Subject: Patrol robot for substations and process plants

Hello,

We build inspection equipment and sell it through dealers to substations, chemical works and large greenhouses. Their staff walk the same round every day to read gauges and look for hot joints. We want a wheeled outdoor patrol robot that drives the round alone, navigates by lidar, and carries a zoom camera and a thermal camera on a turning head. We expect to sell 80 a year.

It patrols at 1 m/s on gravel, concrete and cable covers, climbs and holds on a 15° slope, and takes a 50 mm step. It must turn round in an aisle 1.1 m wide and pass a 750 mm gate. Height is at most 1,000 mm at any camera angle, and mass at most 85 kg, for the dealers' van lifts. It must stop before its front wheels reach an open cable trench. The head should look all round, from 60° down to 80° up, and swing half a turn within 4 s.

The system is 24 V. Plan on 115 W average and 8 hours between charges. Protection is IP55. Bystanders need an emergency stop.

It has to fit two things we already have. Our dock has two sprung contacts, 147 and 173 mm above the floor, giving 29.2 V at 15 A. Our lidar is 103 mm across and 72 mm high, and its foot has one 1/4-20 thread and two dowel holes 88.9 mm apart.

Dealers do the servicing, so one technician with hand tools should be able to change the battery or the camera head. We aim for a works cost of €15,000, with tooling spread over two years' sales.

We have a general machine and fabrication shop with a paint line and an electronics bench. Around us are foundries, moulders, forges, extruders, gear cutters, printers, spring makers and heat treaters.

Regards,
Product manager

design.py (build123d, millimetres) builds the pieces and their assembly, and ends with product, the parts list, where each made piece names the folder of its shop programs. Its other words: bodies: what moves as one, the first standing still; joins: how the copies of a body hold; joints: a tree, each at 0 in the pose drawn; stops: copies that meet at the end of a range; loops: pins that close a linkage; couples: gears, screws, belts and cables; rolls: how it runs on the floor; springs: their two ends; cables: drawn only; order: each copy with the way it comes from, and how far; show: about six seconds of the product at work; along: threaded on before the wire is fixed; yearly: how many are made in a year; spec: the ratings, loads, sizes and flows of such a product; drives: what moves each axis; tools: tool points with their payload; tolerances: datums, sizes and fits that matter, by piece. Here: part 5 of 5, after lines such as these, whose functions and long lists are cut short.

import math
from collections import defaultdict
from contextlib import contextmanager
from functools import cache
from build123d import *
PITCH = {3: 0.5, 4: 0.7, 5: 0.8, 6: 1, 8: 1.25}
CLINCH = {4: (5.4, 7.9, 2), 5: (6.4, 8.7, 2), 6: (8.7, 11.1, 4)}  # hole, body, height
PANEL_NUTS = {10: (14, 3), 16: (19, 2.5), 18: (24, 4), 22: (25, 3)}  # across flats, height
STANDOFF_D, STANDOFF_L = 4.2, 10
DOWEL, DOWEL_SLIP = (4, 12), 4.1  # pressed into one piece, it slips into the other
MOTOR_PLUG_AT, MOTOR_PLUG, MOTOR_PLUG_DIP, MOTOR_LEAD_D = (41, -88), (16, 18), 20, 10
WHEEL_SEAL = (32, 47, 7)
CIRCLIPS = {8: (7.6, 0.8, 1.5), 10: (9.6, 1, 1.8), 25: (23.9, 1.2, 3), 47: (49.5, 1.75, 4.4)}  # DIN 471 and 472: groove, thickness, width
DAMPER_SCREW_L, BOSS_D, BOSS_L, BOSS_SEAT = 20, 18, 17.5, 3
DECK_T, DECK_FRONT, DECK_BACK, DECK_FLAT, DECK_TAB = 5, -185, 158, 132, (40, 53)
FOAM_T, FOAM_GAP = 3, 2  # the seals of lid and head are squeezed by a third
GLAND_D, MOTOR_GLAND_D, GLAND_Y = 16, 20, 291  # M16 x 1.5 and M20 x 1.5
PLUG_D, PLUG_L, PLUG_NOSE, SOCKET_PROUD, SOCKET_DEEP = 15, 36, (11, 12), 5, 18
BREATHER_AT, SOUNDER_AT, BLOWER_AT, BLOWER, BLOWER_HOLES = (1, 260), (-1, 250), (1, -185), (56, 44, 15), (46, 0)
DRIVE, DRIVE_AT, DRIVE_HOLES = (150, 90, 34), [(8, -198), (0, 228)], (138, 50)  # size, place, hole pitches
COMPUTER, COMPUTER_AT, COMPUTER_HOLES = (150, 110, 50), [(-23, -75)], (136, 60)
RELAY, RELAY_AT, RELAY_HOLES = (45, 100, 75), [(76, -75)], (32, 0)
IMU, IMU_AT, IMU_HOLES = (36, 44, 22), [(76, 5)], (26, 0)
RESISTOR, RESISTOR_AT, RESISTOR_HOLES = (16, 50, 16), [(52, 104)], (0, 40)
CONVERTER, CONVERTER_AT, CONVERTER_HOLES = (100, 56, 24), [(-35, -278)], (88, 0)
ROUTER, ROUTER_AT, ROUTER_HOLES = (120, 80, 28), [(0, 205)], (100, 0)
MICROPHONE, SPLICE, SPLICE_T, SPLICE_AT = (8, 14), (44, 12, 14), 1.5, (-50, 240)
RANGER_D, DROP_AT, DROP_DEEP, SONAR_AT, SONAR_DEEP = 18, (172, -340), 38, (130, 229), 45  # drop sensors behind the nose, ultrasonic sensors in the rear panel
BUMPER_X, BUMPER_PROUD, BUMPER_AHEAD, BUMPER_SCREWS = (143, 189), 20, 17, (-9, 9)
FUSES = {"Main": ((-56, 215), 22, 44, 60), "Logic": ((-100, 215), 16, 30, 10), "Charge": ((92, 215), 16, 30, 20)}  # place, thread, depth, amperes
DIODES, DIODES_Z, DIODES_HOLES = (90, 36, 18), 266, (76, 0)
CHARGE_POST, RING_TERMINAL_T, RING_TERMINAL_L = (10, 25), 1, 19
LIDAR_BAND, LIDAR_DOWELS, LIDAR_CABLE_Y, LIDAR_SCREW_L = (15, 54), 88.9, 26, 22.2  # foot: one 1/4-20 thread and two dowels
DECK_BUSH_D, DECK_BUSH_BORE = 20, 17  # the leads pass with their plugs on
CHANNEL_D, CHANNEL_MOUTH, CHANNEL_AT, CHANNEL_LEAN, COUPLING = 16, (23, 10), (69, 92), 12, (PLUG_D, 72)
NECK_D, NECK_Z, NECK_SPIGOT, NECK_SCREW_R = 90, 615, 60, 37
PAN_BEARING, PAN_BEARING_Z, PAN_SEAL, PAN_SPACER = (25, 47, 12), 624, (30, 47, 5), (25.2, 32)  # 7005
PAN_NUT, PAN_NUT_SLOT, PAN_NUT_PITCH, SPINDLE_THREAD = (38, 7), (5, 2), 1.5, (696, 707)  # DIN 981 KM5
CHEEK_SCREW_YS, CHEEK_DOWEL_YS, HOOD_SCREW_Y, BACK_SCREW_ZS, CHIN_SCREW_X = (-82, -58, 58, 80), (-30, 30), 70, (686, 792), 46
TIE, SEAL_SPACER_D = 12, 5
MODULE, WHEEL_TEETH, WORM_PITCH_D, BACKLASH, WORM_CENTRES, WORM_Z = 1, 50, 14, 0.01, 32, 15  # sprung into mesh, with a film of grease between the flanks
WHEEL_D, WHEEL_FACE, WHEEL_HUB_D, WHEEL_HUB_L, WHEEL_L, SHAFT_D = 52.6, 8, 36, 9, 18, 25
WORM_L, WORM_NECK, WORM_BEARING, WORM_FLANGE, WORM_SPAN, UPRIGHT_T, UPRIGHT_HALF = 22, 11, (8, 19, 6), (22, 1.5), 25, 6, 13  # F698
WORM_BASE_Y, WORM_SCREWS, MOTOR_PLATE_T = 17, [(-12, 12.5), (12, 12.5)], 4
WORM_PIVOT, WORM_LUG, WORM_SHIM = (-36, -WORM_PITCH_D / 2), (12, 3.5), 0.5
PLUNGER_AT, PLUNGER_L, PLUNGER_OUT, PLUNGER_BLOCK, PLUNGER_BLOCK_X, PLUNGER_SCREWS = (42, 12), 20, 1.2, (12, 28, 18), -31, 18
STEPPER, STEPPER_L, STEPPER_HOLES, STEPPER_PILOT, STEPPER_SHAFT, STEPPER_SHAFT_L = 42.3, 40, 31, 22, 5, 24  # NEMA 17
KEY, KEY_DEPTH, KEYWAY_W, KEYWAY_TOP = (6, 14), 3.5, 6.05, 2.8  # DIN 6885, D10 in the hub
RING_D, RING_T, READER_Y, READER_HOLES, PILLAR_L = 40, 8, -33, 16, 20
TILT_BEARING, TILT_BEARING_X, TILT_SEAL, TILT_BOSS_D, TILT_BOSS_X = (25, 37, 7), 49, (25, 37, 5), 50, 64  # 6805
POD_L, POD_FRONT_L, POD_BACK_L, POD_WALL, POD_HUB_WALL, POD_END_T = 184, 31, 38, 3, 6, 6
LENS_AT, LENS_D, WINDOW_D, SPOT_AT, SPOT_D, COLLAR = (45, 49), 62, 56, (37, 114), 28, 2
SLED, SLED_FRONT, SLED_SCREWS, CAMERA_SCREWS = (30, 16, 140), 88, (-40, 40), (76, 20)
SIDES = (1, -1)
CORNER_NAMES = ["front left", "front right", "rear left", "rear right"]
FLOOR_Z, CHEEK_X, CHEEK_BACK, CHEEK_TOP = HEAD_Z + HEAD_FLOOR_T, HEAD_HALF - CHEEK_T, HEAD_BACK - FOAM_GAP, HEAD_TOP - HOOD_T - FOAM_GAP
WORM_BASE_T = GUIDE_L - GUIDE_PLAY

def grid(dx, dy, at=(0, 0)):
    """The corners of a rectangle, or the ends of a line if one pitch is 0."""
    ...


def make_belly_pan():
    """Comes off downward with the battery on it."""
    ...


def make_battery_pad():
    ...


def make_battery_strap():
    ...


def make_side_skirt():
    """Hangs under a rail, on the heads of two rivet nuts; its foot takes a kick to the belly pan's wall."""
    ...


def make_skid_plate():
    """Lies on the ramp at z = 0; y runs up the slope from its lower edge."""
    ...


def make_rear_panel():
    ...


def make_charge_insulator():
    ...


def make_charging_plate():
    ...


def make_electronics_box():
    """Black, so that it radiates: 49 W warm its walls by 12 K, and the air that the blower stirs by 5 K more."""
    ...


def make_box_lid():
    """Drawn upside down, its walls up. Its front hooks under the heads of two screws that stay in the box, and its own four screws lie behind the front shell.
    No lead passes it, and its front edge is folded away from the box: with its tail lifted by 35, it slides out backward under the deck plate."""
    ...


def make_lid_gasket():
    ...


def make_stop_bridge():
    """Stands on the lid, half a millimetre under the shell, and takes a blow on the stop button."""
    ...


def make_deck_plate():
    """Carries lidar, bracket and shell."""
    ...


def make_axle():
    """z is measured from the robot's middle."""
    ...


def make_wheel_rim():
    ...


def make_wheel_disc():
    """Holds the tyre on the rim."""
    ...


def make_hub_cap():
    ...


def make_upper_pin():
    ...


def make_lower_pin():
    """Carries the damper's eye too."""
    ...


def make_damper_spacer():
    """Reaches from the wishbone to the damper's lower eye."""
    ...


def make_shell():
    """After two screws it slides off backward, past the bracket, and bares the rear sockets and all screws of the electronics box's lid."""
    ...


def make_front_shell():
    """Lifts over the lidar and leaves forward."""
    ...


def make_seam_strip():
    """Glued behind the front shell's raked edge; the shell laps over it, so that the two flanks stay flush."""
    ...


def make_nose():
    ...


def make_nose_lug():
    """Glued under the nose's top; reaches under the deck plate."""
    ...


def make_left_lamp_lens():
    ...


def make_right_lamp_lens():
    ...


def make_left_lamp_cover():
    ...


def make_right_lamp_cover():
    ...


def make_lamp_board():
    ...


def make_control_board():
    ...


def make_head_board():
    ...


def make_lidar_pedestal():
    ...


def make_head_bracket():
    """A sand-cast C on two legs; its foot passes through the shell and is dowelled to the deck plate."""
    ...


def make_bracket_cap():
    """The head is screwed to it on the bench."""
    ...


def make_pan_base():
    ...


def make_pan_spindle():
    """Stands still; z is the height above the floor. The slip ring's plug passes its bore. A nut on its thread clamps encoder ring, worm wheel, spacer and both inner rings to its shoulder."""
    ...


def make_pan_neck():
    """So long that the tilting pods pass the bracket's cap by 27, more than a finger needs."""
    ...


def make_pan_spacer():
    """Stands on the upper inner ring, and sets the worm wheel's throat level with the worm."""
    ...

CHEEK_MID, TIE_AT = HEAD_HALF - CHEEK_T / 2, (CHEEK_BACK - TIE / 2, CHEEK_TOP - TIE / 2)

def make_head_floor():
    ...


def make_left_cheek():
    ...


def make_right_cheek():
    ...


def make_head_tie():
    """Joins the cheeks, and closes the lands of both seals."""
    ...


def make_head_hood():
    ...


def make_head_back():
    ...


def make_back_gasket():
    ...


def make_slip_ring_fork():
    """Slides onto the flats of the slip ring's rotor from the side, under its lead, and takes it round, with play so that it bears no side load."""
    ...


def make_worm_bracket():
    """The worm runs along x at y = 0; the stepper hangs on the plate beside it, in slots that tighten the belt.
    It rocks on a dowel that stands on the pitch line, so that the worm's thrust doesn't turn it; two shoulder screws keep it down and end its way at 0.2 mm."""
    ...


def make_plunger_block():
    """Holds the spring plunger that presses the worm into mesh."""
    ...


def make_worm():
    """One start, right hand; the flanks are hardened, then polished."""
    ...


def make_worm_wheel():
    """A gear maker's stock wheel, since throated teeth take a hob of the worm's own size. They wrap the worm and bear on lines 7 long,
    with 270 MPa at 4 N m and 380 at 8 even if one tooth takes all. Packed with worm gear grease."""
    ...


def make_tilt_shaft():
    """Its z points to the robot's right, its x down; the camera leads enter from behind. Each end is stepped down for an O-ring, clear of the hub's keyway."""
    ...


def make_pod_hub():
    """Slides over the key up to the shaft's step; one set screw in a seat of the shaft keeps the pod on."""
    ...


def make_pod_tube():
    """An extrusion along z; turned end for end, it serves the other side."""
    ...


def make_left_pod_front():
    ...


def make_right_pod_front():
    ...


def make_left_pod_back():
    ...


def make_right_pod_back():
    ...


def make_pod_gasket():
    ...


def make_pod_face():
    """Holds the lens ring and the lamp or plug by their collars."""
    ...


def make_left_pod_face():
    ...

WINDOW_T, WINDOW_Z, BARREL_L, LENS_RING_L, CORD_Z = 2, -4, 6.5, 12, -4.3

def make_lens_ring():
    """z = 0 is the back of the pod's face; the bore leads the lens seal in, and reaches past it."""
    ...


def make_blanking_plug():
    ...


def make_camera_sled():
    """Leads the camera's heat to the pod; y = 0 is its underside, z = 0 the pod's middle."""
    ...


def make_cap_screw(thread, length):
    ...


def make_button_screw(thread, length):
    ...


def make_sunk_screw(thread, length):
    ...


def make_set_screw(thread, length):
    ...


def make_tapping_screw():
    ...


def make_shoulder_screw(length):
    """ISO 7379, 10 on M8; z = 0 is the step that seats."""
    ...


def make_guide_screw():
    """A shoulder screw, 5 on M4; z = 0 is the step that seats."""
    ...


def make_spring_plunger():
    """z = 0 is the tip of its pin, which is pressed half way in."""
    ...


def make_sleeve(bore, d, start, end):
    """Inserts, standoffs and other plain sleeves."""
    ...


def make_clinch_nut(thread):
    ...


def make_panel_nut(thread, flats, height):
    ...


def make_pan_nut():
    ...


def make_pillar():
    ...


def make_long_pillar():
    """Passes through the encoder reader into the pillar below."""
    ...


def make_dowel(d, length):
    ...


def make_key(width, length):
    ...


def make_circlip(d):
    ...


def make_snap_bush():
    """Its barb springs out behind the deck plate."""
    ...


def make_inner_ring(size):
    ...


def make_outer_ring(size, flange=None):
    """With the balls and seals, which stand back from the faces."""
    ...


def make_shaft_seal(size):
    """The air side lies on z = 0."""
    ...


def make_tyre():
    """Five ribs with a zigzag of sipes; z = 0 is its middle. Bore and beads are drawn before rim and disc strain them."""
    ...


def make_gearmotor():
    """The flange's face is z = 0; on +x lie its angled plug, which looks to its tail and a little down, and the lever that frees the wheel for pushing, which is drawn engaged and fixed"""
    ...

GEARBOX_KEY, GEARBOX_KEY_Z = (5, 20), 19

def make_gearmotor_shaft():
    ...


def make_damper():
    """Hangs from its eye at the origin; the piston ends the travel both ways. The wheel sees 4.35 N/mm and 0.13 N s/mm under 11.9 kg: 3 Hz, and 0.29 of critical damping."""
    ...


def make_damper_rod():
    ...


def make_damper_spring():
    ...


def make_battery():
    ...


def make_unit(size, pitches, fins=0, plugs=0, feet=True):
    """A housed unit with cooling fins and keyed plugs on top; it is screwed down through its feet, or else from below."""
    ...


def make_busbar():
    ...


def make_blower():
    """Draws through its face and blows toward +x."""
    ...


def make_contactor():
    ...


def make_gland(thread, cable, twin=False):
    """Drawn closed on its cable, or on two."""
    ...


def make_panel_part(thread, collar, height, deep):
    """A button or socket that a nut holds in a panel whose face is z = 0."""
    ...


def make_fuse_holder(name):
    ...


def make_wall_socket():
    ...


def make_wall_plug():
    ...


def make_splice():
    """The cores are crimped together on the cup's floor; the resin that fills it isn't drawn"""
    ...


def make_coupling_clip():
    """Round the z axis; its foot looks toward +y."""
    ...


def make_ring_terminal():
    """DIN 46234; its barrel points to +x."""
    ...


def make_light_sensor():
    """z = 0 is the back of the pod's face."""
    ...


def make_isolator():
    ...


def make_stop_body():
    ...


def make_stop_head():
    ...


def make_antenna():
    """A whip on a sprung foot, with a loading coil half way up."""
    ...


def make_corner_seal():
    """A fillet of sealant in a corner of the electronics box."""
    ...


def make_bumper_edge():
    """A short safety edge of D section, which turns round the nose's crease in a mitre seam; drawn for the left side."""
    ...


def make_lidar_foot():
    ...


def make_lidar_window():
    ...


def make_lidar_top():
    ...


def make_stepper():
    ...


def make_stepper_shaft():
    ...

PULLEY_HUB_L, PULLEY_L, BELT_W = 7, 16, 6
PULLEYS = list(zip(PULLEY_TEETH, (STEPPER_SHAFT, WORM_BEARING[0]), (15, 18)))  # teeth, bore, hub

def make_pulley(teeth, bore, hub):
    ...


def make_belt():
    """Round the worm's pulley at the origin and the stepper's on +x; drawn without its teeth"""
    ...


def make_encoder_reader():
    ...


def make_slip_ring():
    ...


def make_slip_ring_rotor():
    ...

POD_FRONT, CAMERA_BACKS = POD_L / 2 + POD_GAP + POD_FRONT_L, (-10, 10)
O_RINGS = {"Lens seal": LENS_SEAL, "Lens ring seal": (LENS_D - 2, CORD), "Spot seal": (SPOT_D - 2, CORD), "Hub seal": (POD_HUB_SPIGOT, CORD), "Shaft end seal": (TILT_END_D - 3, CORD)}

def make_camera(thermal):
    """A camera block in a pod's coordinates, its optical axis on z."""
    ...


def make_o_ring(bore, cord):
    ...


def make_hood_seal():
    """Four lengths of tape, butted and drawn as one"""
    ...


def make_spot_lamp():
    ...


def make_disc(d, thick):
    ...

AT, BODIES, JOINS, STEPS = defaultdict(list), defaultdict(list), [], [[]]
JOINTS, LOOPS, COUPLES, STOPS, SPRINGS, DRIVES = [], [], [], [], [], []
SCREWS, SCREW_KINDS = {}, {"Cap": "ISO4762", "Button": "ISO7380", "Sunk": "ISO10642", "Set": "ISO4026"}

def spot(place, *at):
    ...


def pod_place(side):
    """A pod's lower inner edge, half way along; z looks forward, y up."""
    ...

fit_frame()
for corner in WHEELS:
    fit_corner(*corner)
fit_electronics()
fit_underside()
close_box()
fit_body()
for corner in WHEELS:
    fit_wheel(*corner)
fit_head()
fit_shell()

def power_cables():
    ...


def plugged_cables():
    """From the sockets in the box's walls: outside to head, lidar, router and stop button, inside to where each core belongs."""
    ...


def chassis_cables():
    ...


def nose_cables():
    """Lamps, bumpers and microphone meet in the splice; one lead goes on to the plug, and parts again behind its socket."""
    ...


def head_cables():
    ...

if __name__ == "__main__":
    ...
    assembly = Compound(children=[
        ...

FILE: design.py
        *[at * make_shaft_seal(WHEEL_SEAL) for at in AT["Axle seal"]],  # Axle seal
        *[at * make_axle() for at in AT["Axle"]],  # Axle
        *[at * make_circlip(25) for at in AT["Circlip 25"]],  # Circlip 25
        *[at * make_gearmotor() for at in AT["Gearmotor"]],  # Gearmotor
        *[at * make_gearmotor_shaft() for at in AT["Gearmotor shaft"]],  # Gearmotor shaft
        *[at * make_key(*GEARBOX_KEY) for at in AT["Gearmotor key"]],  # Gearmotor key
        *[at * make_cap_screw(5, 16) for at in AT["Cap screw M5x16, thread lock"]],  # Cap screw M5x16, thread lock
        *[at * make_lower_pin() for at in AT["Lower pin"]],  # Lower pin
        *[at * make_upper_pin() for at in AT["Upper pin"]],  # Upper pin
        *[at * make_damper_spacer() for at in AT["Damper spacer"]],  # Damper spacer
        *[at * make_damper() for at in AT["Damper"]],  # Damper
        *[at * make_damper_rod() for at in AT["Damper rod"]],  # Damper rod
        *[at * make_damper_spring() for at in AT["Damper spring"]],  # Damper spring
        *[at * make_shoulder_screw(DAMPER_SCREW_L) for at in AT["Damper screw, thread lock"]],  # Damper screw, thread lock
        *[at * make_electronics_box() for at in AT["Electronics box"]],  # Electronics box
        *[at * make_corner_seal() for at in AT["Corner seal"]],  # Corner seal
        *[at * make_clinch_nut(4) for at in AT["Clinch nut M4"]],  # Clinch nut M4
        *[at * make_cap_screw(4, 8) for at in AT["Cap screw M4x8, thread lock"]],  # Cap screw M4x8, thread lock
        *[at * make_sleeve(3, STANDOFF_D, 0, STANDOFF_L) for at in AT["Standoff"]],  # Standoff
        *[at * make_gland(GLAND_D, 6) for at in AT["Cable gland"]],  # Cable gland
        *[at * make_panel_nut(GLAND_D, 22, 5) for at in AT["Gland nut"]],  # Gland nut
        *[at * make_gland(MOTOR_GLAND_D, MOTOR_LEAD_D) for at in AT["Motor cable gland"]],  # Motor cable gland
        *[at * make_panel_nut(MOTOR_GLAND_D, 24, 5) for at in AT["Motor gland nut"]],  # Motor gland nut
        *[at * make_gland(GLAND_D, 4, twin=True) for at in AT["Twin cable gland"]],  # Twin cable gland
        *[at * make_unit(DRIVE, DRIVE_HOLES, 13, 4) for at in AT["Servo driver"]],  # Servo driver
        *[at * make_unit(COMPUTER, COMPUTER_HOLES, 13, 5) for at in AT["Computer"]],  # Computer
        *[at * make_unit(RELAY, RELAY_HOLES, 0, 3) for at in AT["Safety relay"]],  # Safety relay
        *[at * make_unit(IMU, IMU_HOLES, 0, 1) for at in AT["Inertial unit"]],  # Inertial unit
        *[at * make_contactor() for at in AT["Contactor"]],  # Contactor
        *[at * make_busbar() for at in AT["Minus busbar"]],  # Minus busbar
        *[at * make_unit(RESISTOR, RESISTOR_HOLES) for at in AT["Precharge resistor"]],  # Precharge resistor
        *[at * make_unit(CONVERTER, CONVERTER_HOLES, 0, 2) for at in AT["Logic converter"]],  # Logic converter
        *[at * make_cap_screw(4, 12) for at in AT["Cap screw M4x12, thread lock"]],  # Cap screw M4x12, thread lock
        *[at * make_control_board() for at in AT["Control board"]],  # Control board
        *[at * make_button_screw(3, 8) for at in AT["Button screw M3x8, thread lock"]],  # Button screw M3x8, thread lock
        *[at * make_wall_socket() for at in AT["Head socket"]],  # Head socket
        *[at * make_panel_nut(16, *PANEL_NUTS[16]) for at in AT["Panel nut M16"]],  # Panel nut M16
        *[at * make_wall_socket() for at in AT["Lidar socket"]],  # Lidar socket
        *[at * make_wall_socket() for at in AT["Router socket"]],  # Router socket
        *[at * make_wall_socket() for at in AT["Stop lead socket"]],  # Stop lead socket
        *[at * make_wall_socket() for at in AT["Nose socket"]],  # Nose socket
        *[at * make_panel_part(16, 21, 8, SOCKET_DEEP) for at in AT["Sounder"]],  # Sounder
        *[at * make_panel_part(16, 19, 7, 11) for at in AT["Breather vent"]],  # Breather vent
        *[at * make_blower() for at in AT["Blower"]],  # Blower
        *[at * make_panel_part(RANGER_D, 24, 4, DROP_DEEP) for at in AT["Drop sensor"]],  # Drop sensor
        *[at * make_panel_nut(18, *PANEL_NUTS[18]) for at in AT["Panel nut M18"]],  # Panel nut M18
        *[at * make_button_screw(4, 8) for at in AT["Sealing screw M4x8, patch lock"]],  # Sealing screw M4x8, patch lock
        *[at * make_button_screw(5, 12) for at in AT["Sealing screw M5x12, patch lock"]],  # Sealing screw M5x12, patch lock
        *[at * make_box_lid() for at in AT["Box lid"]],  # Box lid
        *[at * make_lid_gasket() for at in AT["Lid gasket"]],  # Lid gasket
        *[at * make_unit(ROUTER, ROUTER_HOLES, 11, 3, feet=False) for at in AT["Radio router"]],  # Radio router
        *[at * make_stop_bridge() for at in AT["Stop bridge"]],  # Stop bridge
        *[at * make_button_screw(4, 8) for at in AT["Button screw M4x8, thread lock"]],  # Button screw M4x8, thread lock
        *[at * make_rear_panel() for at in AT["Rear panel"]],  # Rear panel
        *[at * make_isolator() for at in AT["Main switch"]],  # Main switch
        *[at * make_panel_nut(22, *PANEL_NUTS[22]) for at in AT["Panel nut M22"]],  # Panel nut M22
        *[at * make_panel_part(16, 19, 5, 28) for at in AT["Reset button"]],  # Reset button
        *[at * make_panel_part(16, 21, 12, 20) for at in AT["Charging socket"]],  # Charging socket
        *[at * make_fuse_holder("Main") for at in AT["Main fuse"]],  # Main fuse
        *[at * make_fuse_holder("Logic") for at in AT["Logic fuse"]],  # Logic fuse
        *[at * make_fuse_holder("Charge") for at in AT["Charge fuse"]],  # Charge fuse
        *[at * make_panel_part(RANGER_D, 24, 8, SONAR_DEEP) for at in AT["Ultrasonic sensor"]],  # Ultrasonic sensor
        *[at * make_unit(DIODES, DIODES_HOLES, feet=False) for at in AT["Charge diodes"]],  # Charge diodes
        *[at * make_charge_insulator() for at in AT["Charge insulator"]],  # Charge insulator
        *[at * make_charging_plate() for at in AT["Charging plate"]],  # Charging plate
        *[at * make_button_screw(4, 25) for at in AT["Button screw M4x25, patch lock"]],  # Button screw M4x25, patch lock
        *[at * make_button_screw(5, 12) for at in AT["Button screw M5x12, patch lock"]],  # Button screw M5x12, patch lock
        *[at * make_sleeve(4.3, CHARGE_POST[0], 0, CHARGE_POST[1]) for at in AT["Contact post"]],  # Contact post
        *[at * make_ring_terminal() for at in AT["Ring terminal"]],  # Ring terminal
        *[at * make_button_screw(4, 30) for at in AT["Button screw M4x30, patch lock"]],  # Button screw M4x30, patch lock
        *[at * make_button_screw(5, 8) for at in AT["Button screw M5x8, thread lock"]],  # Button screw M5x8, thread lock
        *[at * make_belly_pan() for at in AT["Belly pan"]],  # Belly pan
        *[at * make_battery_pad() for at in AT["Battery pad"]],  # Battery pad
        *[at * make_battery() for at in AT["Battery"]],  # Battery
        *[at * make_battery_strap() for at in AT["Battery strap"]],  # Battery strap
        *[at * make_button_screw(5, 12) for at in AT["Button screw M5x12, thread lock"]],  # Button screw M5x12, thread lock
        *[at * make_side_skirt() for at in AT["Side skirt"]],  # Side skirt
        *[at * make_button_screw(5, 16) for at in AT["Button screw M5x16, thread lock"]],  # Button screw M5x16, thread lock
        *[at * make_deck_plate() for at in AT["Deck plate"]],  # Deck plate
        *[at * make_clinch_nut(6) for at in AT["Clinch nut M6"]],  # Clinch nut M6
        *[at * make_dowel(4, 20) for at in AT["Dowel 4x20"]],  # Dowel 4x20
        *[at * make_dowel(*DOWEL) for at in AT["Dowel 4x12"]],  # Dowel 4x12
        *[at * make_snap_bush() for at in AT["Cable bush"]],  # Cable bush
        *[at * make_lidar_pedestal() for at in AT["Lidar pedestal"]],  # Lidar pedestal
        *[at * make_lidar_foot() for at in AT["Lidar foot"]],  # Lidar foot
        *[at * make_lidar_window() for at in AT["Lidar window"]],  # Lidar window
        *[at * make_lidar_top() for at in AT["Lidar top"]],  # Lidar top
        *[at * make_cap_screw(6.35, LIDAR_SCREW_L) for at in AT["Lidar screw, thread lock"]],  # Lidar screw, thread lock
        *[at * make_sunk_screw(5, 12) for at in AT["Sunk screw M5x12, thread lock"]],  # Sunk screw M5x12, thread lock
        *[at * make_wall_plug() for at in AT["Lidar plug"]],  # Lidar plug
        *[at * make_wall_plug() for at in AT["Router plug"]],  # Router plug
        *[at * make_nose() for at in AT["Nose"]],  # Nose
        *[at * make_disc(*MICROPHONE) for at in AT["Microphone"]],  # Microphone
        *[at * make_splice() for at in AT["Nose loom splice"]],  # Nose loom splice
        *[at * make_wall_plug() for at in AT["Nose plug"]],  # Nose plug
        *[at * make_nose_lug() for at in AT["Nose lug"]],  # Nose lug
        *[at * make_sleeve(4, 5, -6, 0) for at in AT["Insert M4"]],  # Insert M4
        *[at * make_left_lamp_lens() for at in AT["Left lamp lens"]],  # Left lamp lens
        *[at * make_lamp_board() for at in AT["Lamp board"]],  # Lamp board
        *[at * make_tapping_screw() for at in AT["Tapping screw"]],  # Tapping screw
        *[at * make_left_lamp_cover() for at in AT["Left lamp cover"]],  # Left lamp cover
        *[at * make_bumper_edge() for at in AT["Bumper edge"]],  # Bumper edge
        *[at * make_button_screw(4, 8) for at in AT["Button screw M4x8, patch lock"]],  # Button screw M4x8, patch lock
        *[at * make_right_lamp_lens() for at in AT["Right lamp lens"]],  # Right lamp lens
        *[at * make_right_lamp_cover() for at in AT["Right lamp cover"]],  # Right lamp cover
        *[at * make_sunk_screw(4, 12) for at in AT["Sunk screw M4x12, patch lock"]],  # Sunk screw M4x12, patch lock
        *[at * make_button_screw(5, 8) for at in AT["Button screw M5x8, patch lock"]],  # Button screw M5x8, patch lock
        *[at * make_skid_plate() for at in AT["Skid plate"]],  # Skid plate
        *[at * make_front_shell() for at in AT["Front shell"]],  # Front shell
        *[at * make_seam_strip() for at in AT["Seam strip"]],  # Seam strip
        *[at * make_wheel_rim() for at in AT["Wheel rim"]],  # Wheel rim
        *[at * make_tyre() for at in AT["Tyre"]],  # Tyre
        *[at * make_tapping_screw() for at in AT["Bead screw"]],  # Bead screw
        *[at * make_wheel_disc() for at in AT["Wheel disc"]],  # Wheel disc
        *[at * make_hub_cap() for at in AT["Hub cap"]],  # Hub cap
        *[at * make_button_screw(6, 12) for at in AT["Button screw M6x12, thread lock"]],  # Button screw M6x12, thread lock
        *[at * make_button_screw(6, 35) for at in AT["Button screw M6x35, thread lock"]],  # Button screw M6x35, thread lock
        *[at * make_head_bracket() for at in AT["Head bracket"]],  # Head bracket
        *[at * make_cap_screw(6, 25) for at in AT["Cap screw M6x25, thread lock"]],  # Cap screw M6x25, thread lock
        *[at * make_wall_plug() for at in AT["Head plug"]],  # Head plug
        *[at * make_sleeve(6, COUPLING[0], 0, COUPLING[1]) for at in AT["Head lead coupling"]],  # Head lead coupling
        *[at * make_coupling_clip() for at in AT["Coupling clip"]],  # Coupling clip
        *[at * make_pan_base() for at in AT["Pan base"]],  # Pan base
        *[at * make_dowel(3, 16) for at in AT["Dowel 3x16"]],  # Dowel 3x16
        *[at * make_pan_spindle() for at in AT["Pan spindle"]],  # Pan spindle
        *[at * make_pan_neck() for at in AT["Pan neck"]],  # Pan neck
        *[at * make_outer_ring(PAN_BEARING) for at in AT["Bearing 7005 outer ring"]],  # Bearing 7005 outer ring
        *[at * make_inner_ring(PAN_BEARING) for at in AT["Bearing 7005 inner ring"]],  # Bearing 7005 inner ring
        *[at * make_pan_spacer() for at in AT["Pan spacer"]],  # Pan spacer
        *[at * make_pan_nut() for at in AT["Pan nut, thread lock"]],  # Pan nut, thread lock
        *[at * make_shaft_seal(PAN_SEAL) for at in AT["Pan seal"]],  # Pan seal
        *[at * make_head_floor() for at in AT["Head floor"]],  # Head floor
        *[at * make_sunk_screw(5, 20) for at in AT["Sunk screw M5x20, thread lock"]],  # Sunk screw M5x20, thread lock
        *[at * make_key(*KEY) for at in AT["Hub key"]],  # Hub key
        *[at * make_worm_wheel() for at in AT["Worm wheel"]],  # Worm wheel
        *[at * make_set_screw(4, 5) for at in AT["Set screw M4x5, thread lock"]],  # Set screw M4x5, thread lock
        *[at * make_sleeve(SHAFT_D + 0.06, RING_D, 0, RING_T) for at in AT["Encoder ring"]],  # Encoder ring
        *[at * make_slip_ring() for at in AT["Slip ring"]],  # Slip ring
        *[at * make_slip_ring_rotor() for at in AT["Slip ring rotor"]],  # Slip ring rotor
        *[at * make_set_screw(3, 4) for at in AT["Set screw M3x4, thread lock"]],  # Set screw M3x4, thread lock
        *[at * make_worm_bracket() for at in AT["Worm bracket"]],  # Worm bracket
        *[at * make_worm() for at in AT["Worm"]],  # Worm
        *[at * make_outer_ring(WORM_BEARING, WORM_FLANGE) for at in AT["Bearing F698 outer ring"]],  # Bearing F698 outer ring
        *[at * make_inner_ring(WORM_BEARING) for at in AT["Bearing F698 inner ring"]],  # Bearing F698 inner ring
        *[at * make_circlip(8) for at in AT["Circlip 8"]],  # Circlip 8
        *[at * make_sleeve(WORM_BEARING[0] + 0.05, 14, 0, WORM_SHIM) for at in AT["Shim ring"]],  # Shim ring
        *[at * make_stepper() for at in AT["Stepper"]],  # Stepper
        *[at * make_stepper_shaft() for at in AT["Stepper shaft"]],  # Stepper shaft
        *[at * make_cap_screw(3, 8) for at in AT["Cap screw M3x8, thread lock"]],  # Cap screw M3x8, thread lock
        *[at * make_pulley(*PULLEYS[0]) for at in AT["Small pulley"]],  # Small pulley
        *[at * make_set_screw(3, 5) for at in AT["Set screw M3x5, thread lock"]],  # Set screw M3x5, thread lock
        *[at * make_pulley(*PULLEYS[1]) for at in AT["Large pulley"]],  # Large pulley

        *[at * make_belt() for at in AT["Timing belt"]],  # Timing belt
        *[at * make_guide_screw() for at in AT["Guide screw, thread lock"]],  # Guide screw, thread lock
        *[at * make_plunger_block() for at in AT["Plunger block"]],  # Plunger block
        *[at * make_spring_plunger() for at in AT["Spring plunger, thread lock"]],  # Spring plunger, thread lock
        *[at * make_cap_screw(3, 25) for at in AT["Cap screw M3x25, thread lock"]],  # Cap screw M3x25, thread lock
        *[at * make_pillar() for at in AT["Pillar"]],  # Pillar
        *[at * make_encoder_reader() for at in AT["Encoder reader"]],  # Encoder reader
        *[at * make_long_pillar() for at in AT["Long pillar"]],  # Long pillar
        *[at * make_slip_ring_fork() for at in AT["Slip ring fork"]],  # Slip ring fork
        *[at * make_left_cheek() for at in AT["Left cheek"]],  # Left cheek
        *[at * make_outer_ring(TILT_BEARING) for at in AT["Bearing 6805 outer ring"]],  # Bearing 6805 outer ring
        *[at * make_inner_ring(TILT_BEARING) for at in AT["Bearing 6805 inner ring"]],  # Bearing 6805 inner ring
        *[at * make_tilt_shaft() for at in AT["Tilt shaft"]],  # Tilt shaft
        *[at * make_cap_screw(3, 14) for at in AT["Cap screw M3x14, thread lock"]],  # Cap screw M3x14, thread lock
        *[at * make_head_tie() for at in AT["Head tie"]],  # Head tie
        *[at * make_sunk_screw(3, 16) for at in AT["Sunk screw M3x16, thread lock"]],  # Sunk screw M3x16, thread lock
        *[at * make_right_cheek() for at in AT["Right cheek"]],  # Right cheek
        *[at * make_shaft_seal(TILT_SEAL) for at in AT["Tilt seal"]],  # Tilt seal
        *[at * make_o_ring(*O_RINGS["Shaft end seal"]) for at in AT["Shaft end seal"]],  # Shaft end seal
        *[at * make_sunk_screw(3, 20) for at in AT["Sunk screw M3x20, thread lock"]],  # Sunk screw M3x20, thread lock
        *[at * make_bracket_cap() for at in AT["Bracket cap"]],  # Bracket cap
        *[at * make_cap_screw(6, 14) for at in AT["Cap screw M6x14, thread lock"]],  # Cap screw M6x14, thread lock
        *[at * make_pod_tube() for at in AT["Pod tube"]],  # Pod tube
        *[at * make_o_ring(*O_RINGS["Hub seal"]) for at in AT["Hub seal"]],  # Hub seal
        *[at * make_pod_hub() for at in AT["Pod hub"]],  # Pod hub
        *[at * make_camera_sled() for at in AT["Camera sled"]],  # Camera sled
        *[at * make_camera(False) for at in AT["Zoom camera"]],  # Zoom camera
        *[at * make_cap_screw(3, 16) for at in AT["Cap screw M3x16, thread lock"]],  # Cap screw M3x16, thread lock
        *[at * make_button_screw(4, 12) for at in AT["Sealing screw M4x12, patch lock"]],  # Sealing screw M4x12, patch lock
        *[at * make_pod_gasket() for at in AT["Pod gasket"]],  # Pod gasket
        *[at * make_left_pod_front() for at in AT["Left pod front"]],  # Left pod front
        *[at * make_light_sensor() for at in AT["Light sensor"]],  # Light sensor
        *[at * make_lens_ring() for at in AT["Bright lens ring"]],  # Bright lens ring
        *[at * make_o_ring(*O_RINGS["Lens ring seal"]) for at in AT["Lens ring seal"]],  # Lens ring seal
        *[at * make_disc(WINDOW_D, WINDOW_T) for at in AT["Glass window"]],  # Glass window
        *[at * make_spot_lamp() for at in AT["Spot lamp"]],  # Spot lamp
        *[at * make_o_ring(*O_RINGS["Spot seal"]) for at in AT["Spot seal"]],  # Spot seal
        *[at * make_left_pod_face() for at in AT["Left pod face"]],  # Left pod face
        *[at * make_cap_screw(3, 40) for at in AT["Cap screw M3x40, thread lock"]],  # Cap screw M3x40, thread lock
        *[at * make_set_screw(4, 8) for at in AT["Set screw M4x8, thread lock"]],  # Set screw M4x8, thread lock
        *[at * make_camera(True) for at in AT["Thermal camera"]],  # Thermal camera
        *[at * make_right_pod_front() for at in AT["Right pod front"]],  # Right pod front
        *[at * make_o_ring(*O_RINGS["Lens seal"]) for at in AT["Lens seal"]],  # Lens seal
        *[at * make_lens_ring() for at in AT["Black lens ring"]],  # Black lens ring
        *[at * make_blanking_plug() for at in AT["Blanking plug"]],  # Blanking plug
        *[at * make_pod_face() for at in AT["Pod face"]],  # Pod face
        *[at * make_left_pod_back() for at in AT["Left pod back"]],  # Left pod back
        *[at * make_right_pod_back() for at in AT["Right pod back"]],  # Right pod back
        *[at * make_head_back() for at in AT["Head back"]],  # Head back
        *[at * make_back_gasket() for at in AT["Back gasket"]],  # Back gasket
        *[at * make_sleeve(3.2, SEAL_SPACER_D, 0, FOAM_GAP) for at in AT["Seal spacer"]],  # Seal spacer
        *[at * make_head_board() for at in AT["Head board"]],  # Head board
        *[at * make_button_screw(3, 10) for at in AT["Button screw M3x10, thread lock"]],  # Button screw M3x10, thread lock
        *[at * make_head_hood() for at in AT["Head hood"]],  # Head hood
        *[at * make_hood_seal() for at in AT["Hood seal"]],  # Hood seal
        *[at * make_wall_plug() for at in AT["Stop lead plug"]],  # Stop lead plug
        *[at * make_shell() for at in AT["Shell"]],  # Shell
        *[at * make_stop_body() for at in AT["Stop button body"]],  # Stop button body
        *[at * make_stop_head() for at in AT["Stop button head"]],  # Stop button head
        *[at * make_antenna() for at in AT["Antenna"]],  # Antenna
        *[at * make_panel_nut(10, *PANEL_NUTS[10]) for at in AT["Panel nut M10"]],  # Panel nut M10
    ])


def made(material, finish, *names):
    return {name: {"folder": name.lower().replace(" ", "_"), "material": material, "finish": finish} for name in names}


def bought(name, material, finish, grams, *threads, **more):
    return {"bought": name, "material": material, "finish": finish, "grams": grams, **({"threads": list(threads)} if threads else {}), **more}


def thread(d, start, end, male=False, pitch=None):
    """Between two points, or two heights on z."""
    start, end = (list(p) if isinstance(p, tuple) else [0, 0, p] for p in (start, end))
    return {"male": male, "d": d, "pitch": pitch or PITCH[d], "from": start, "to": end}


def threads(d, spots, start, end):
    return [thread(d, (*p, start), (*p, end)) for p in spots]


def screw(kind, d, length):
    if kind in SCREW_KINDS:
        return {"bought": f"{SCREW_KINDS[kind]} M{d}x{length}", "finish": "stainless steel"}
    return bought(f"self-sealing button screw M{d} x {length}, with an O-ring in its head", "stainless steel 304", "stainless steel", round(d * d * (length + 2 * d) / 190, 1), thread(d, 0, -length, True))


STEEL, SHEET, BAR, TURNED = "mild steel S235", "aluminium 5052-H32", "aluminium 6061-T6", "stainless steel 303"
WHITE, BLUE, BLACK, SILVER, GREY = "#eef0f4 paint", "#16205c paint", "#17181b paint", "#dcdfe6 paint", "#97989d paint"
GEARMOTOR = "brushless servo gearmotor 24 V 200 W 3000 rpm, planetary gearbox 30:1, 17 N m, with encoder, spring brake 0.8 N m and freewheel lever, IP65, with an angled plug and a 10 mm screened drag-chain hybrid lead"
DAMPER = "coil-over damper 152 long with end buffers, spring 5 N/mm, free length 131, damping 0.15 N s/mm"
STEPPER_NAME = "hybrid stepper motor NEMA 17, 0.42 N m, 1.5 A, with plug"
LIDAR = "16-line lidar 103 x 72, 360 degrees, 24 V 8 W, IP67"
STOP_BUTTON = "mushroom emergency stop button 16 mm, IP65, 2 NC, twist release"
GLANDS = {"Cable gland": (GLAND_D, "a 6 mm cable", 6.4), "Motor cable gland": (MOTOR_GLAND_D, "a cable of 6 to 12 mm", 10), "Twin cable gland": (GLAND_D, "two 4 mm cables", 6.4)}
SLIP_RING = "capsule slip ring 15.5 x 25 with collar, 14 ways: four of 5 A, CAN and two Ethernet links"
PAN_PAIR = "angular contact ball bearing 7005 A, 25 x 47 x 12, 30 degrees, greased, one of a pair matched back to back for 300 N of preload"
CONNECTORS = {"Head": "14 poles 6 A, key A", "Lidar": "8 poles 6 A, key B", "Router": "10 poles 6 A, key C", "Stop lead": "4 poles 6 A, key D", "Nose": "12 poles 6 A, key E"}
CAMERA_THREADS = [thread(3, (0, POD_WALL + SLED[1] - LENS_AT[1], z), (0, POD_WALL + SLED[1] - LENS_AT[1] + 6, z)) for z in CAMERA_SCREWS]

PIECES = {
    **made(STEEL, BLACK, "Rail", "Bulkhead", "Cross tube", "Floor bar", "Nose ramp", "Post", "Tube cap", "Damper boss", "Gusset", "Bulkhead stay", "Bumper beam"),
    **made(SHEET, BLACK, "Belly pan", "Skid plate", "Rear panel", "Pod face", "Left pod face"),
    **made(SHEET, "black anodised", "Electronics box", "Box lid"),
    **made(SHEET, "aluminium", "Battery strap", "Deck plate", "Stop bridge", "Slip ring fork"),
    **made(SHEET, BLUE, "Side skirt"),
    **made(SHEET, GREY, "Head hood", "Head back"),
    **made(SHEET, WHITE, "Lidar pedestal"),
    **made("stainless steel 304", "stainless steel", "Hub cap"),
    **made(BAR, "black anodised", "Wishbone", "Hub carrier", "Pan base", "Pan neck", "Head floor", "Left cheek", "Right cheek", "Head tie", "Pod hub", "Blanking plug"),
    **made(BAR, "aluminium", "Wheel disc", "Worm bracket", "Camera sled", "Damper spacer", "Inner spacer", "Outer spacer", "Pan spacer", "Plunger block"),
    **made(BAR, WHITE, "Bracket cap"),
    **made("aluminium A356", WHITE, "Head bracket"),
    **made(BAR, SILVER, "Left pod front", "Right pod front", "Left pod back", "Right pod back"),
    **made("aluminium A356", "aluminium", "Wheel rim"),
    **made("aluminium 6063-T6", SILVER, "Pod tube"),
    "Bright lens ring": {"folder": "lens_ring", "material": BAR, "finish": "aluminium"},
    "Black lens ring": {"folder": "lens_ring", "material": BAR, "finish": "black anodised"},
    **made(TURNED, "stainless steel", "Axle", "Tilt shaft"),
    "Pan spindle": {"folder": "pan_spindle", "material": TURNED, "finish": "stainless steel", "threads": [thread(SHAFT_D, *SPINDLE_THREAD, True, PAN_NUT_PITCH)]},
    **made("stainless steel 420", "stainless steel", "Upper pin", "Lower pin", "Inner pin"),
    **made("steel C45", "bright steel", "Worm"),
    **made("copper", "copper", "Charging plate"),
    **made("acetal (POM)", "black plastic", "Charge insulator"),
    **made("rubber EPDM", "black rubber", "Pod gasket"),
    **made("foam", "black foam", "Lid gasket", "Back gasket", "Battery pad"),
    **made("ASA", WHITE, "Shell", "Front shell"),
    **made("ASA", "white plastic", "Seam strip"),
    **made("ASA", BLUE, "Nose"),
    **made("ASA", "black plastic", "Nose lug"),
    **made("PETG", "#e6e9f2 plastic", "Left lamp lens", "Right lamp lens"),  # clear; the layers spread the light, and the outside is lacquered
    **made("PA12", BLACK, "Left lamp cover", "Right lamp cover"),
    **made("FR4", "green", "Control board", "Head board"),
    **made("FR4", "white", "Lamp board"),
    **{name: screw(*size) for name, size in SCREWS.items()},
    **{name: {"bought": "ORING {}x{}".format(*size)} for name, size in O_RINGS.items()},
    **{f"Clinch nut M{d}": {"bought": f"CLINCH M{d}"} for d in CLINCH},
    **{f"Bearing {code} {ring} ring": {"bought": f"BEARING {code}"} for code in (6005, 6805) for ring in ("outer", "inner")},
    **{f"Bearing 7005 {ring} ring": bought(PAN_PAIR, "bearing steel 100Cr6", "bright steel", grams) for ring, grams in (("outer", 54), ("inner", 25))},
    **{f"Bearing F698 {ring} ring": bought("flanged ball bearing F698-2RS, 8 x 19 x 6", "bearing steel 100Cr6", "bright steel", grams) for ring, grams in (("outer", 6), ("inner", 2))},
    **{f"Circlip {d}": bought(f"{'shaft circlip DIN 471' if groove < d else 'bore circlip DIN 472'} {d} x {thick}, groove {groove} x {thick + 0.1:g}", "spring steel", "blackened steel", round(0.02 * d * thick * width, 1), flexible=True) for d, (groove, thick, width) in CIRCLIPS.items()},
    **{f"{name} seal": bought("rotary shaft seal {} x {} x {}, type A, nbr".format(*size), "rubber", "black rubber", grams) for name, size, grams in (("Axle", WHEEL_SEAL, 19), ("Pan", PAN_SEAL, 11), ("Tilt", TILT_SEAL, 6))},
    **{f"Panel nut M{d}": bought(f"thin panel nut M{d}x1, hexagon {flats}, {height} thick, brass", "brass", "nickel", d / 5, thread(d, 0, height, pitch=1)) for d, (flats, height) in PANEL_NUTS.items()},
    "Standoff": {"bought": f"STANDOFF M3x{STANDOFF_L}"},
    "Insert M4": {"bought": "INSERT M4x6"},
    "Tapping screw": {"bought": "TAPPING 2.9x9.5"},
    "Bead screw": {"bought": "TAPPING 2.9x9.5", "finish": "stainless steel"},
    "Dowel 4x20": {"bought": "ISO2338 4x20"},
    "Dowel 4x12": {"bought": "ISO2338 4x12"},
    "Dowel 3x16": {"bought": "ISO2338 3x16"},
    "Lidar screw, thread lock": bought("socket cap screw 1/4-20 x 7/8", "stainless steel 304", "stainless steel", 8, thread(6.35, 0, -LIDAR_SCREW_L, True, 1.27)),
    "Rivet nut": bought("blind rivet nut M5, flat head, sheet 0.5-3, steel", "zinc steel", "zinc steel", 2, thread(5, -6.5, -12)),
    "Short bush": bought("flanged plain bush 10 x 12 x 7, flange 18, plastic", "filled pa6 with solid lubricant", "dark grey plastic", 0.6),
    "Long bush": bought("flanged plain bush 10 x 12 x 15, flange 18, plastic", "filled pa6 with solid lubricant", "dark grey plastic", 1),
    "Guide screw, thread lock": bought("precision shoulder screw 5 x 5, M4", "stainless steel 303", "stainless steel", 2.6, thread(4, -1.2, -6.5, True)),
    "Spring plunger, thread lock": bought("spring plunger M6 x 20, pin, socket, steel, heavy spring, 15 to 35 N", "steel", "blackened steel", 3, thread(6, PLUNGER_OUT, PLUNGER_OUT + PLUNGER_L, True)),
    "Shim ring": bought("shim ring DIN 988 8 x 14, chosen from 0.3 to 0.7 to leave no end play", "spring steel", "bright steel", 0.4),
    "Damper screw, thread lock": bought("shoulder screw 10 x 20, M8, ISO 7379, 12.9", "alloy steel 12.9", "blackened steel", 27, thread(8, -2.8, -13, True)),
    "Cable bush": bought(f"nylon snap bush for a {DECK_BUSH_D} hole in {DECK_T} sheet, bore {DECK_BUSH_BORE}", "pa6", "black plastic", 1),
    "Pan nut, thread lock": bought("slotted bearing lock nut KM5, M25 x 1.5, DIN 981", "steel", "bright steel", 28, thread(SHAFT_D, 0, PAN_NUT[1], pitch=PAN_NUT_PITCH)),
    "Hub key": bought("parallel key DIN6885 A 6 x 6 x 14, steel C45", "steel C45", "bright steel", 3.6),
    "Pillar": bought("brass hexagon pillar M3 x 20, stud 6", "brass", "brass", 4.5, thread(3, 0, -6, True), thread(3, PILLAR_L, PILLAR_L - 8)),
    "Long pillar": bought("brass hexagon pillar M3 x 20, stud 14", "brass", "brass", 4.9, thread(3, 0, -RING_T - 6, True), thread(3, PILLAR_L, PILLAR_L - 8)),
    **{name: bought(f"nylon cable gland M{d} x 1.5 with its seals, IP68, for {cables}", "pa6", "black plastic", grams, thread(d, 0, -8, True, 1.5)) for name, (d, cables, grams) in GLANDS.items()},
    **{name: bought(f"lock nut M{d} x 1.5 for a cable gland, nylon", "pa6", "black plastic", 1.3, thread(d, 0, 5, pitch=1.5)) for name, d in (("Gland nut", GLAND_D), ("Motor gland nut", MOTOR_GLAND_D))},
    "Corner seal": bought("polyurethane sealant, 5 ml", "rubber", "grey rubber", 6),
    "Tyre": bought("foam-filled block-tread tyre 290 x 84 for a 208 rim", "rubber", "black rubber", 1400),
    "Gearmotor": bought(GEARMOTOR, "aluminium", "black paint", 2300),
    "Gearmotor shaft": bought(GEARMOTOR, "steel", "bright steel", 60),
    "Gearmotor key": bought(GEARMOTOR, "steel", "bright steel", 3.7),
    "Damper": bought(DAMPER, "aluminium", "black anodised", 90),
    "Damper rod": bought(DAMPER, "steel", "chrome", 60),
    "Damper spring": bought(DAMPER, "spring steel", "#43309a paint", 76),
    "Battery": bought("lithium iron phosphate battery 24 V 40 Ah with protection board, fuse and thermistor, in an IP67 case with a sealed 100 A plug", "abs", "#27324a plastic", 8000),
    "Servo driver": bought("two-axis servo driver 24 V (bus 18 to 36), 15 A rated and 30 A peak an axis, CAN, with brake outputs on its logic supply", "aluminium", "black anodised", 420),
    "Computer": bought("sealed industrial computer 24 V 25 W with 5-port Ethernet switch, CAN and audio input", "aluminium", "dark grey paint", 850),
    "Safety relay": bought("multi-function safety relay 24 V 3 W: two-channel stop input, two 8k2 edge inputs, reset, contactor feedback, two delayed 6 A safety outputs", "pa6", "yellow plastic", 300),
    "Inertial unit": bought("nine-axis inertial unit 5 V 0.5 W, CAN", "aluminium", "orange paint", 55),
    "Contactor": bought("DC contactor 100 A with mirror contact, coil 24 V 2 W with suppressor", "pa6", "black plastic", 190),
    "Precharge resistor": bought("wirewound resistor 22 ohm in an aluminium case, for pulses of 50 J", "aluminium", "aluminium", 25),
    "Logic converter": bought("potted buck-boost DC/DC converter, 18 to 36 in, 24 V 7 A out, common minus, with screw terminals", "aluminium", "aluminium", 220),
    "Minus busbar": bought("busbar terminal block 150 A with five studs, on an insulating foot", "pa6", "black plastic", 70),
    "Charge diodes": bought("potted twin ideal-diode module 60 V, 20 A an inlet, with common minus and a protected sense output for each inlet, IP67", "aluminium", "black anodised", 120, *threads(4, grid(*DIODES_HOLES), 0, 8)),
    "Contact post": bought("brass round spacer M4 x 25, plain, outside 10, nickel-plated", "brass", "nickel", 13),
    "Ring terminal": bought("crimp ring terminal M4, 2.5 mm2", "copper", "tin", 1.5),
    "Blower": bought("radial blower fan 24 V 2 W, 8 m3/h", "pa6", "black plastic", 28, *threads(4, grid(*BLOWER_HOLES), 0, 8)),
    "Breather vent": bought("pressure-equalising membrane vent M16 with its seal, IP67", "pa6", "black plastic", 4, thread(16, 0, -10, True, 1)),
    **{f"{name} {part}": bought(f"push-pull circular connector, sealed panel socket and cable plug 15 across, {poles}, IP67", "brass", "nickel", grams, *more)
       for name, poles in CONNECTORS.items() for part, grams, *more in (("socket", 18, thread(16, 0, -10, True, 1)), ("plug", 28))},
    "Microphone": bought("potted electret microphone {} x {} with its lead, IP67".format(*MICROPHONE), "pa6", "black plastic", 2),
    "Nose loom splice": bought("potted cable splice box {} x {} x {}, IP67".format(*SPLICE), "abs", "black plastic", 10),
    "Drop sensor": bought("optical distance sensor M18 with background suppression, to 400 mm, 24 V 0.5 W, switching output, IP67", "pa6", "black plastic", 20, thread(RANGER_D, 0, -10, True, 1)),
    "Ultrasonic sensor": bought("ultrasonic distance sensor M18, 50 to 1500 mm, 24 V 0.6 W, analogue output, IP67", "pa6", "black plastic", 25, thread(RANGER_D, 0, -10, True, 1)),
    "Sounder": bought("piezo sounder 16 mm, 24 V 0.3 W, 90 dB, with its seal, IP67", "pa6", "black plastic", 8, thread(16, 0, -10, True, 1)),
    "Light sensor": bought("potted daylight sensor 6 mm with its lead, IP67", "pc", "#2a2c33 plastic", 1),
    **{f"{name} fuse": bought(f"slow fuse {amps} A 58 V in a sealed {d} mm panel holder with screw cap, IP67", "pa6", "black plastic", 45 if d > 16 else 20, thread(d, 0, -10, True, 1)) for name, (_, d, _, amps) in FUSES.items()},
    "Radio router": bought("4G and Wi-Fi router 24 V 5 W, IP65", "aluminium", "light grey paint", 280, *threads(4, grid(*ROUTER_HOLES), 0, 8)),
    "Antenna": bought("whip antenna 215 long on a sprung foot, M10 stud", "steel", "black paint", 35, thread(10, 0, -12, True, 1)),
    "Main switch": bought("battery isolator switch 100 A, 22 mm, IP67", "pa6", "red plastic", 70, thread(22, 0, -12, True, 1)),
    "Reset button": bought("push button 16 mm, 1 NO, IP67", "stainless steel", "stainless steel", 15, thread(16, 0, -10, True, 1)),
    "Charging socket": bought("circular charging socket 16 mm, 2 poles 15 A, with cap, IP67", "zinc", "nickel", 20, thread(16, 0, -10, True, 1)),
    "Stop button body": bought(STOP_BUTTON, "pa6", "#d8dadf plastic", 10, thread(16, 0, -10, True, 1)),
    "Stop button head": bought(STOP_BUTTON, "pa6", "#d3202a plastic", 6),
    "Bumper edge": bought("safety contact edge 26 x 20 on its rail, cut to length and mitred, with 8k2 end resistor", "rubber", "black rubber", 25, *threads(4, [(x, 0) for x in BUMPER_SCREWS], 0, 7)),
    "Lidar foot": bought(LIDAR, "aluminium", WHITE, 330, thread(6.35, 0, 9, pitch=1.27)),
    "Lidar window": bought(LIDAR, "pc", "#0b0d14 plastic", 380),
    "Lidar top": bought(LIDAR, "aluminium", SILVER, 120),
    "Stepper": bought(STEPPER_NAME, "steel", "black paint", 274, *threads(3, grid(STEPPER_HOLES, STEPPER_HOLES), 0, -4.5)),
    "Stepper shaft": bought(STEPPER_NAME, "steel", "bright steel", 6),
    **{f"{size} pulley": bought(f"timing pulley GT2, {teeth} teeth, 6 mm belt, bore {bore}", "aluminium 6061", "aluminium", grams, thread(3, (bore / 2, 0, PULLEY_HUB_L / 2), (hub / 2, 0, PULLEY_HUB_L / 2))) for size, (teeth, bore, hub), grams in zip(("Small", "Large"), PULLEYS, (5, 15))},
    "Worm wheel": bought(f"throated bronze worm wheel CuSn12, module {MODULE}, {WHEEL_TEETH} teeth, for a one-start right-hand worm of {WORM_PITCH_D}, supplied with bore {SHAFT_D}, keyway and M4 hole", "phosphor bronze", "bronze", 149,
                         thread(4, (0, WHEEL_HUB_D / 2, WHEEL_HUB_L / 2), (0, SHAFT_D / 2, WHEEL_HUB_L / 2))),
    "Timing belt": bought("timing belt GT2, 6 wide, endless, 140 long, 70 teeth", "rubber", "black rubber", 1, flexible=True),
    "Encoder ring": bought("magnet ring 25 x 40 x 8 for an off-axis encoder", "steel", "dark grey", 35),
    "Encoder reader": bought("off-axis absolute magnetic encoder head, 17 bit, 5 V 0.2 W, SSI", "pa6", "black plastic", 6),
    "Slip ring": bought(SLIP_RING, "pa6", "black plastic", 12),
    "Slip ring rotor": bought(SLIP_RING, "pa6", "black plastic", 4),
    "Zoom camera": bought("zoom camera block 1080p 30x with network encoder, 12 V 5 W", "aluminium", "black paint", 290, *CAMERA_THREADS),
    "Thermal camera": bought("thermal camera core 640 x 512 with sealed 25 mm germanium lens, network, 12 V 3 W", "aluminium", "black paint", 220, *CAMERA_THREADS),
    "Spot lamp": bought("LED spot lamp 12 V 3 W, 28 mm, IP67", "aluminium", "chrome", 25),
    "Glass window": bought("coated glass window 56 x 2", "glass", "clear", 12),
    "Hood seal": bought("self-adhesive closed-cell EPDM foam tape, 3 thick, cut to length", "foam", "black foam", 3),
    "Seal spacer": bought("aluminium round spacer M3 x 2, plain, outside 5", "aluminium", "aluminium", 0.1),
    "Head lead coupling": bought("in-line push-pull plug and socket, 14 poles 6 A, 15 across, IP67", "brass", "nickel", 55),
    "Coupling clip": bought("self-adhesive spring clip for 15 across", "pa6", "black plastic", 2),
}

product = {
    "name": "Outdoor wheeled inspection patrol robot",
    "yearly": 80,
    "pieces": PIECES,
    "bodies": dict(BODIES),
    "joins": JOINS,
    "joints": sorted(JOINTS, key=lambda joint: (joint["on"] != "chassis", joint["on"] == "head")),
    "loops": LOOPS,
    "couples": COUPLES,
    "stops": STOPS,
    "springs": SPRINGS,
    "drives": DRIVES,
    "rolls": {"along": [0, -1, 0], "wheels": [[f"{name} wheel", f"Tyre-{k + 1}"] for k, name in enumerate(CORNER_NAMES)]},
    "tools": [{"on": "Glass window-1", "at": spot(pod_place(1), *LENS_AT, POD_FRONT + WINDOW_Z + WINDOW_T), "payload_kg": 0}],
    # Battery rail: 25.6 V 40 Ah, through the main switch and the slow 60 A fuse (red, 10 mm2); 40 A with all four motors at their rating, 80 A for seconds.
    # Every return has a stud of its own on the minus busbar. The three fuses are changed from outside, in the rear panel.
    # Drive rail: through two contactors in series to both servo drivers (6 mm2, 40 A peak each); one orange lead to each gearmotor carries its phases (10 A rated, 20 A peak), encoder and brake.
    # The first contactor charges the drivers through 22 ohm (1.2 A); the control board closes the second, across that resistor, once the drivers report 90% of the battery's voltage.
    # Safety relay (yellow): the stop button's two channels, each bumper edge, the reset button and the contactors' mirror contacts have inputs of their own; a welded contactor bars the reset.
    # On a stop it tells the control board to brake all six axes, and 0.5 s later opens both outputs: one drops the first contactor, the other the safe rail. The wheels' brakes close.
    # Safe rail: 24 V, fused 3 A, for the second contactor's coil and, on cores and slip ring ways of its own, both stepper drivers (1.5 A a phase, 1 A from the rail, 2 A peak).
    # Charge rail: 29.2 V 15 A. Plates and socket each pass an ideal diode, then the 20 A fuse, to the battery's side of the main switch: a flat pack charges with all else dead,
    # and neither battery nor cable charger can make the plates live. The control board senses both inlets (grey).
    # Logic rail: behind the 10 A fuse, the converter (7 A) makes a steady 24 V from the battery's 20 to 29.2 V; all loads at once take 5.9 A, or 7.6 A from a flat battery.
    # Its wires (2.5 mm2) end in screw terminals and the board's 12 A plug, whose third pole senses the battery. Safety relay, contactor coils, blower and the wheels' brakes all hang on this rail, never on the battery itself.
    # The control board fuses each branch: computer 3 A; lidar, router, blower and near sensors 2 A; drivers' logic and brakes 2 A; running lights and sounder 1 A; head 2 A; safety 3 A.
    # The robot reverses at 0.3 m/s, with the sounder on and both ultrasonic sensors read.
    # It makes 5 V 1 A for itself and the inertial unit, whose plug fits no other socket, and talks CAN (violet) to the drivers, the inertial unit, the computer and the head.
    # Behind the sockets of head, lidar and router, the supply goes to the control board and each Ethernet link (blue) to a port of the computer.
    # Head rail: 24 V 1 A; with the safe rail, two returns, CAN and two Ethernet links it takes the 14 poles of plug, coupling and slip ring. The head board makes 5 V for both encoders,
    # and 12 V 1.5 A for the cameras (blue, through the tilt shaft); the zoom camera reads the light sensor and switches the spot lamp.
    "cables": power_cables() + plugged_cables() + chassis_cables() + nose_cables() + head_cables(),
    "order": STEPS[0],
    "show": [
        {"move": {"roll": 500}, "seconds": 1.6},
        {"light": True, "seconds": 0.3},
        {"move": {"pan": 60, "tilt": 45}, "seconds": 1.5},
        {"move": {"pan": -60, "tilt": -48}, "seconds": 3.1},
        {"move": {"pan": 0, "tilt": 0, "roll": 900}, "seconds": 1.7},
    ],
    "tolerances": {
        "Head floor": {"general": "ISO 2768-mK", "datums": [[0, 60, FLOOR_Z], [NECK_SPIGOT / 2, 0, FLOOR_Z - 5]], "features": [{"at": [s * CHEEK_MID, y, FLOOR_Z - 5], "position": 0.05} for s in SIDES for y in CHEEK_DOWEL_YS]},
        "Worm bracket": {"general": "ISO 2768-mK", "datums": [[0, 0, 0]], "features": [{"at": [0, WORM_SCREWS[0][1], WORM_BASE_T], "place": 0.03}, {"at": [*WORM_PIVOT, WORM_LUG[1] / 2], "size": "H7"}]},
        **{f"{hand} cheek": {"general": "ISO 2768-mK", "datums": [[s * CHEEK_MID, 0, FLOOR_Z], [s * CHEEK_X, 0, FLOOR_Z + 20]], "features": [{"at": [s * CHEEK_MID, y, FLOOR_Z + 4], "position": 0.05} for y in CHEEK_DOWEL_YS]} for hand, s in zip(("Left", "Right"), SIDES)},
    },
    "spec": {"grams": 66000, "volts": 24, "watts": 115, "run_hours": 8, "ip": 55},
}
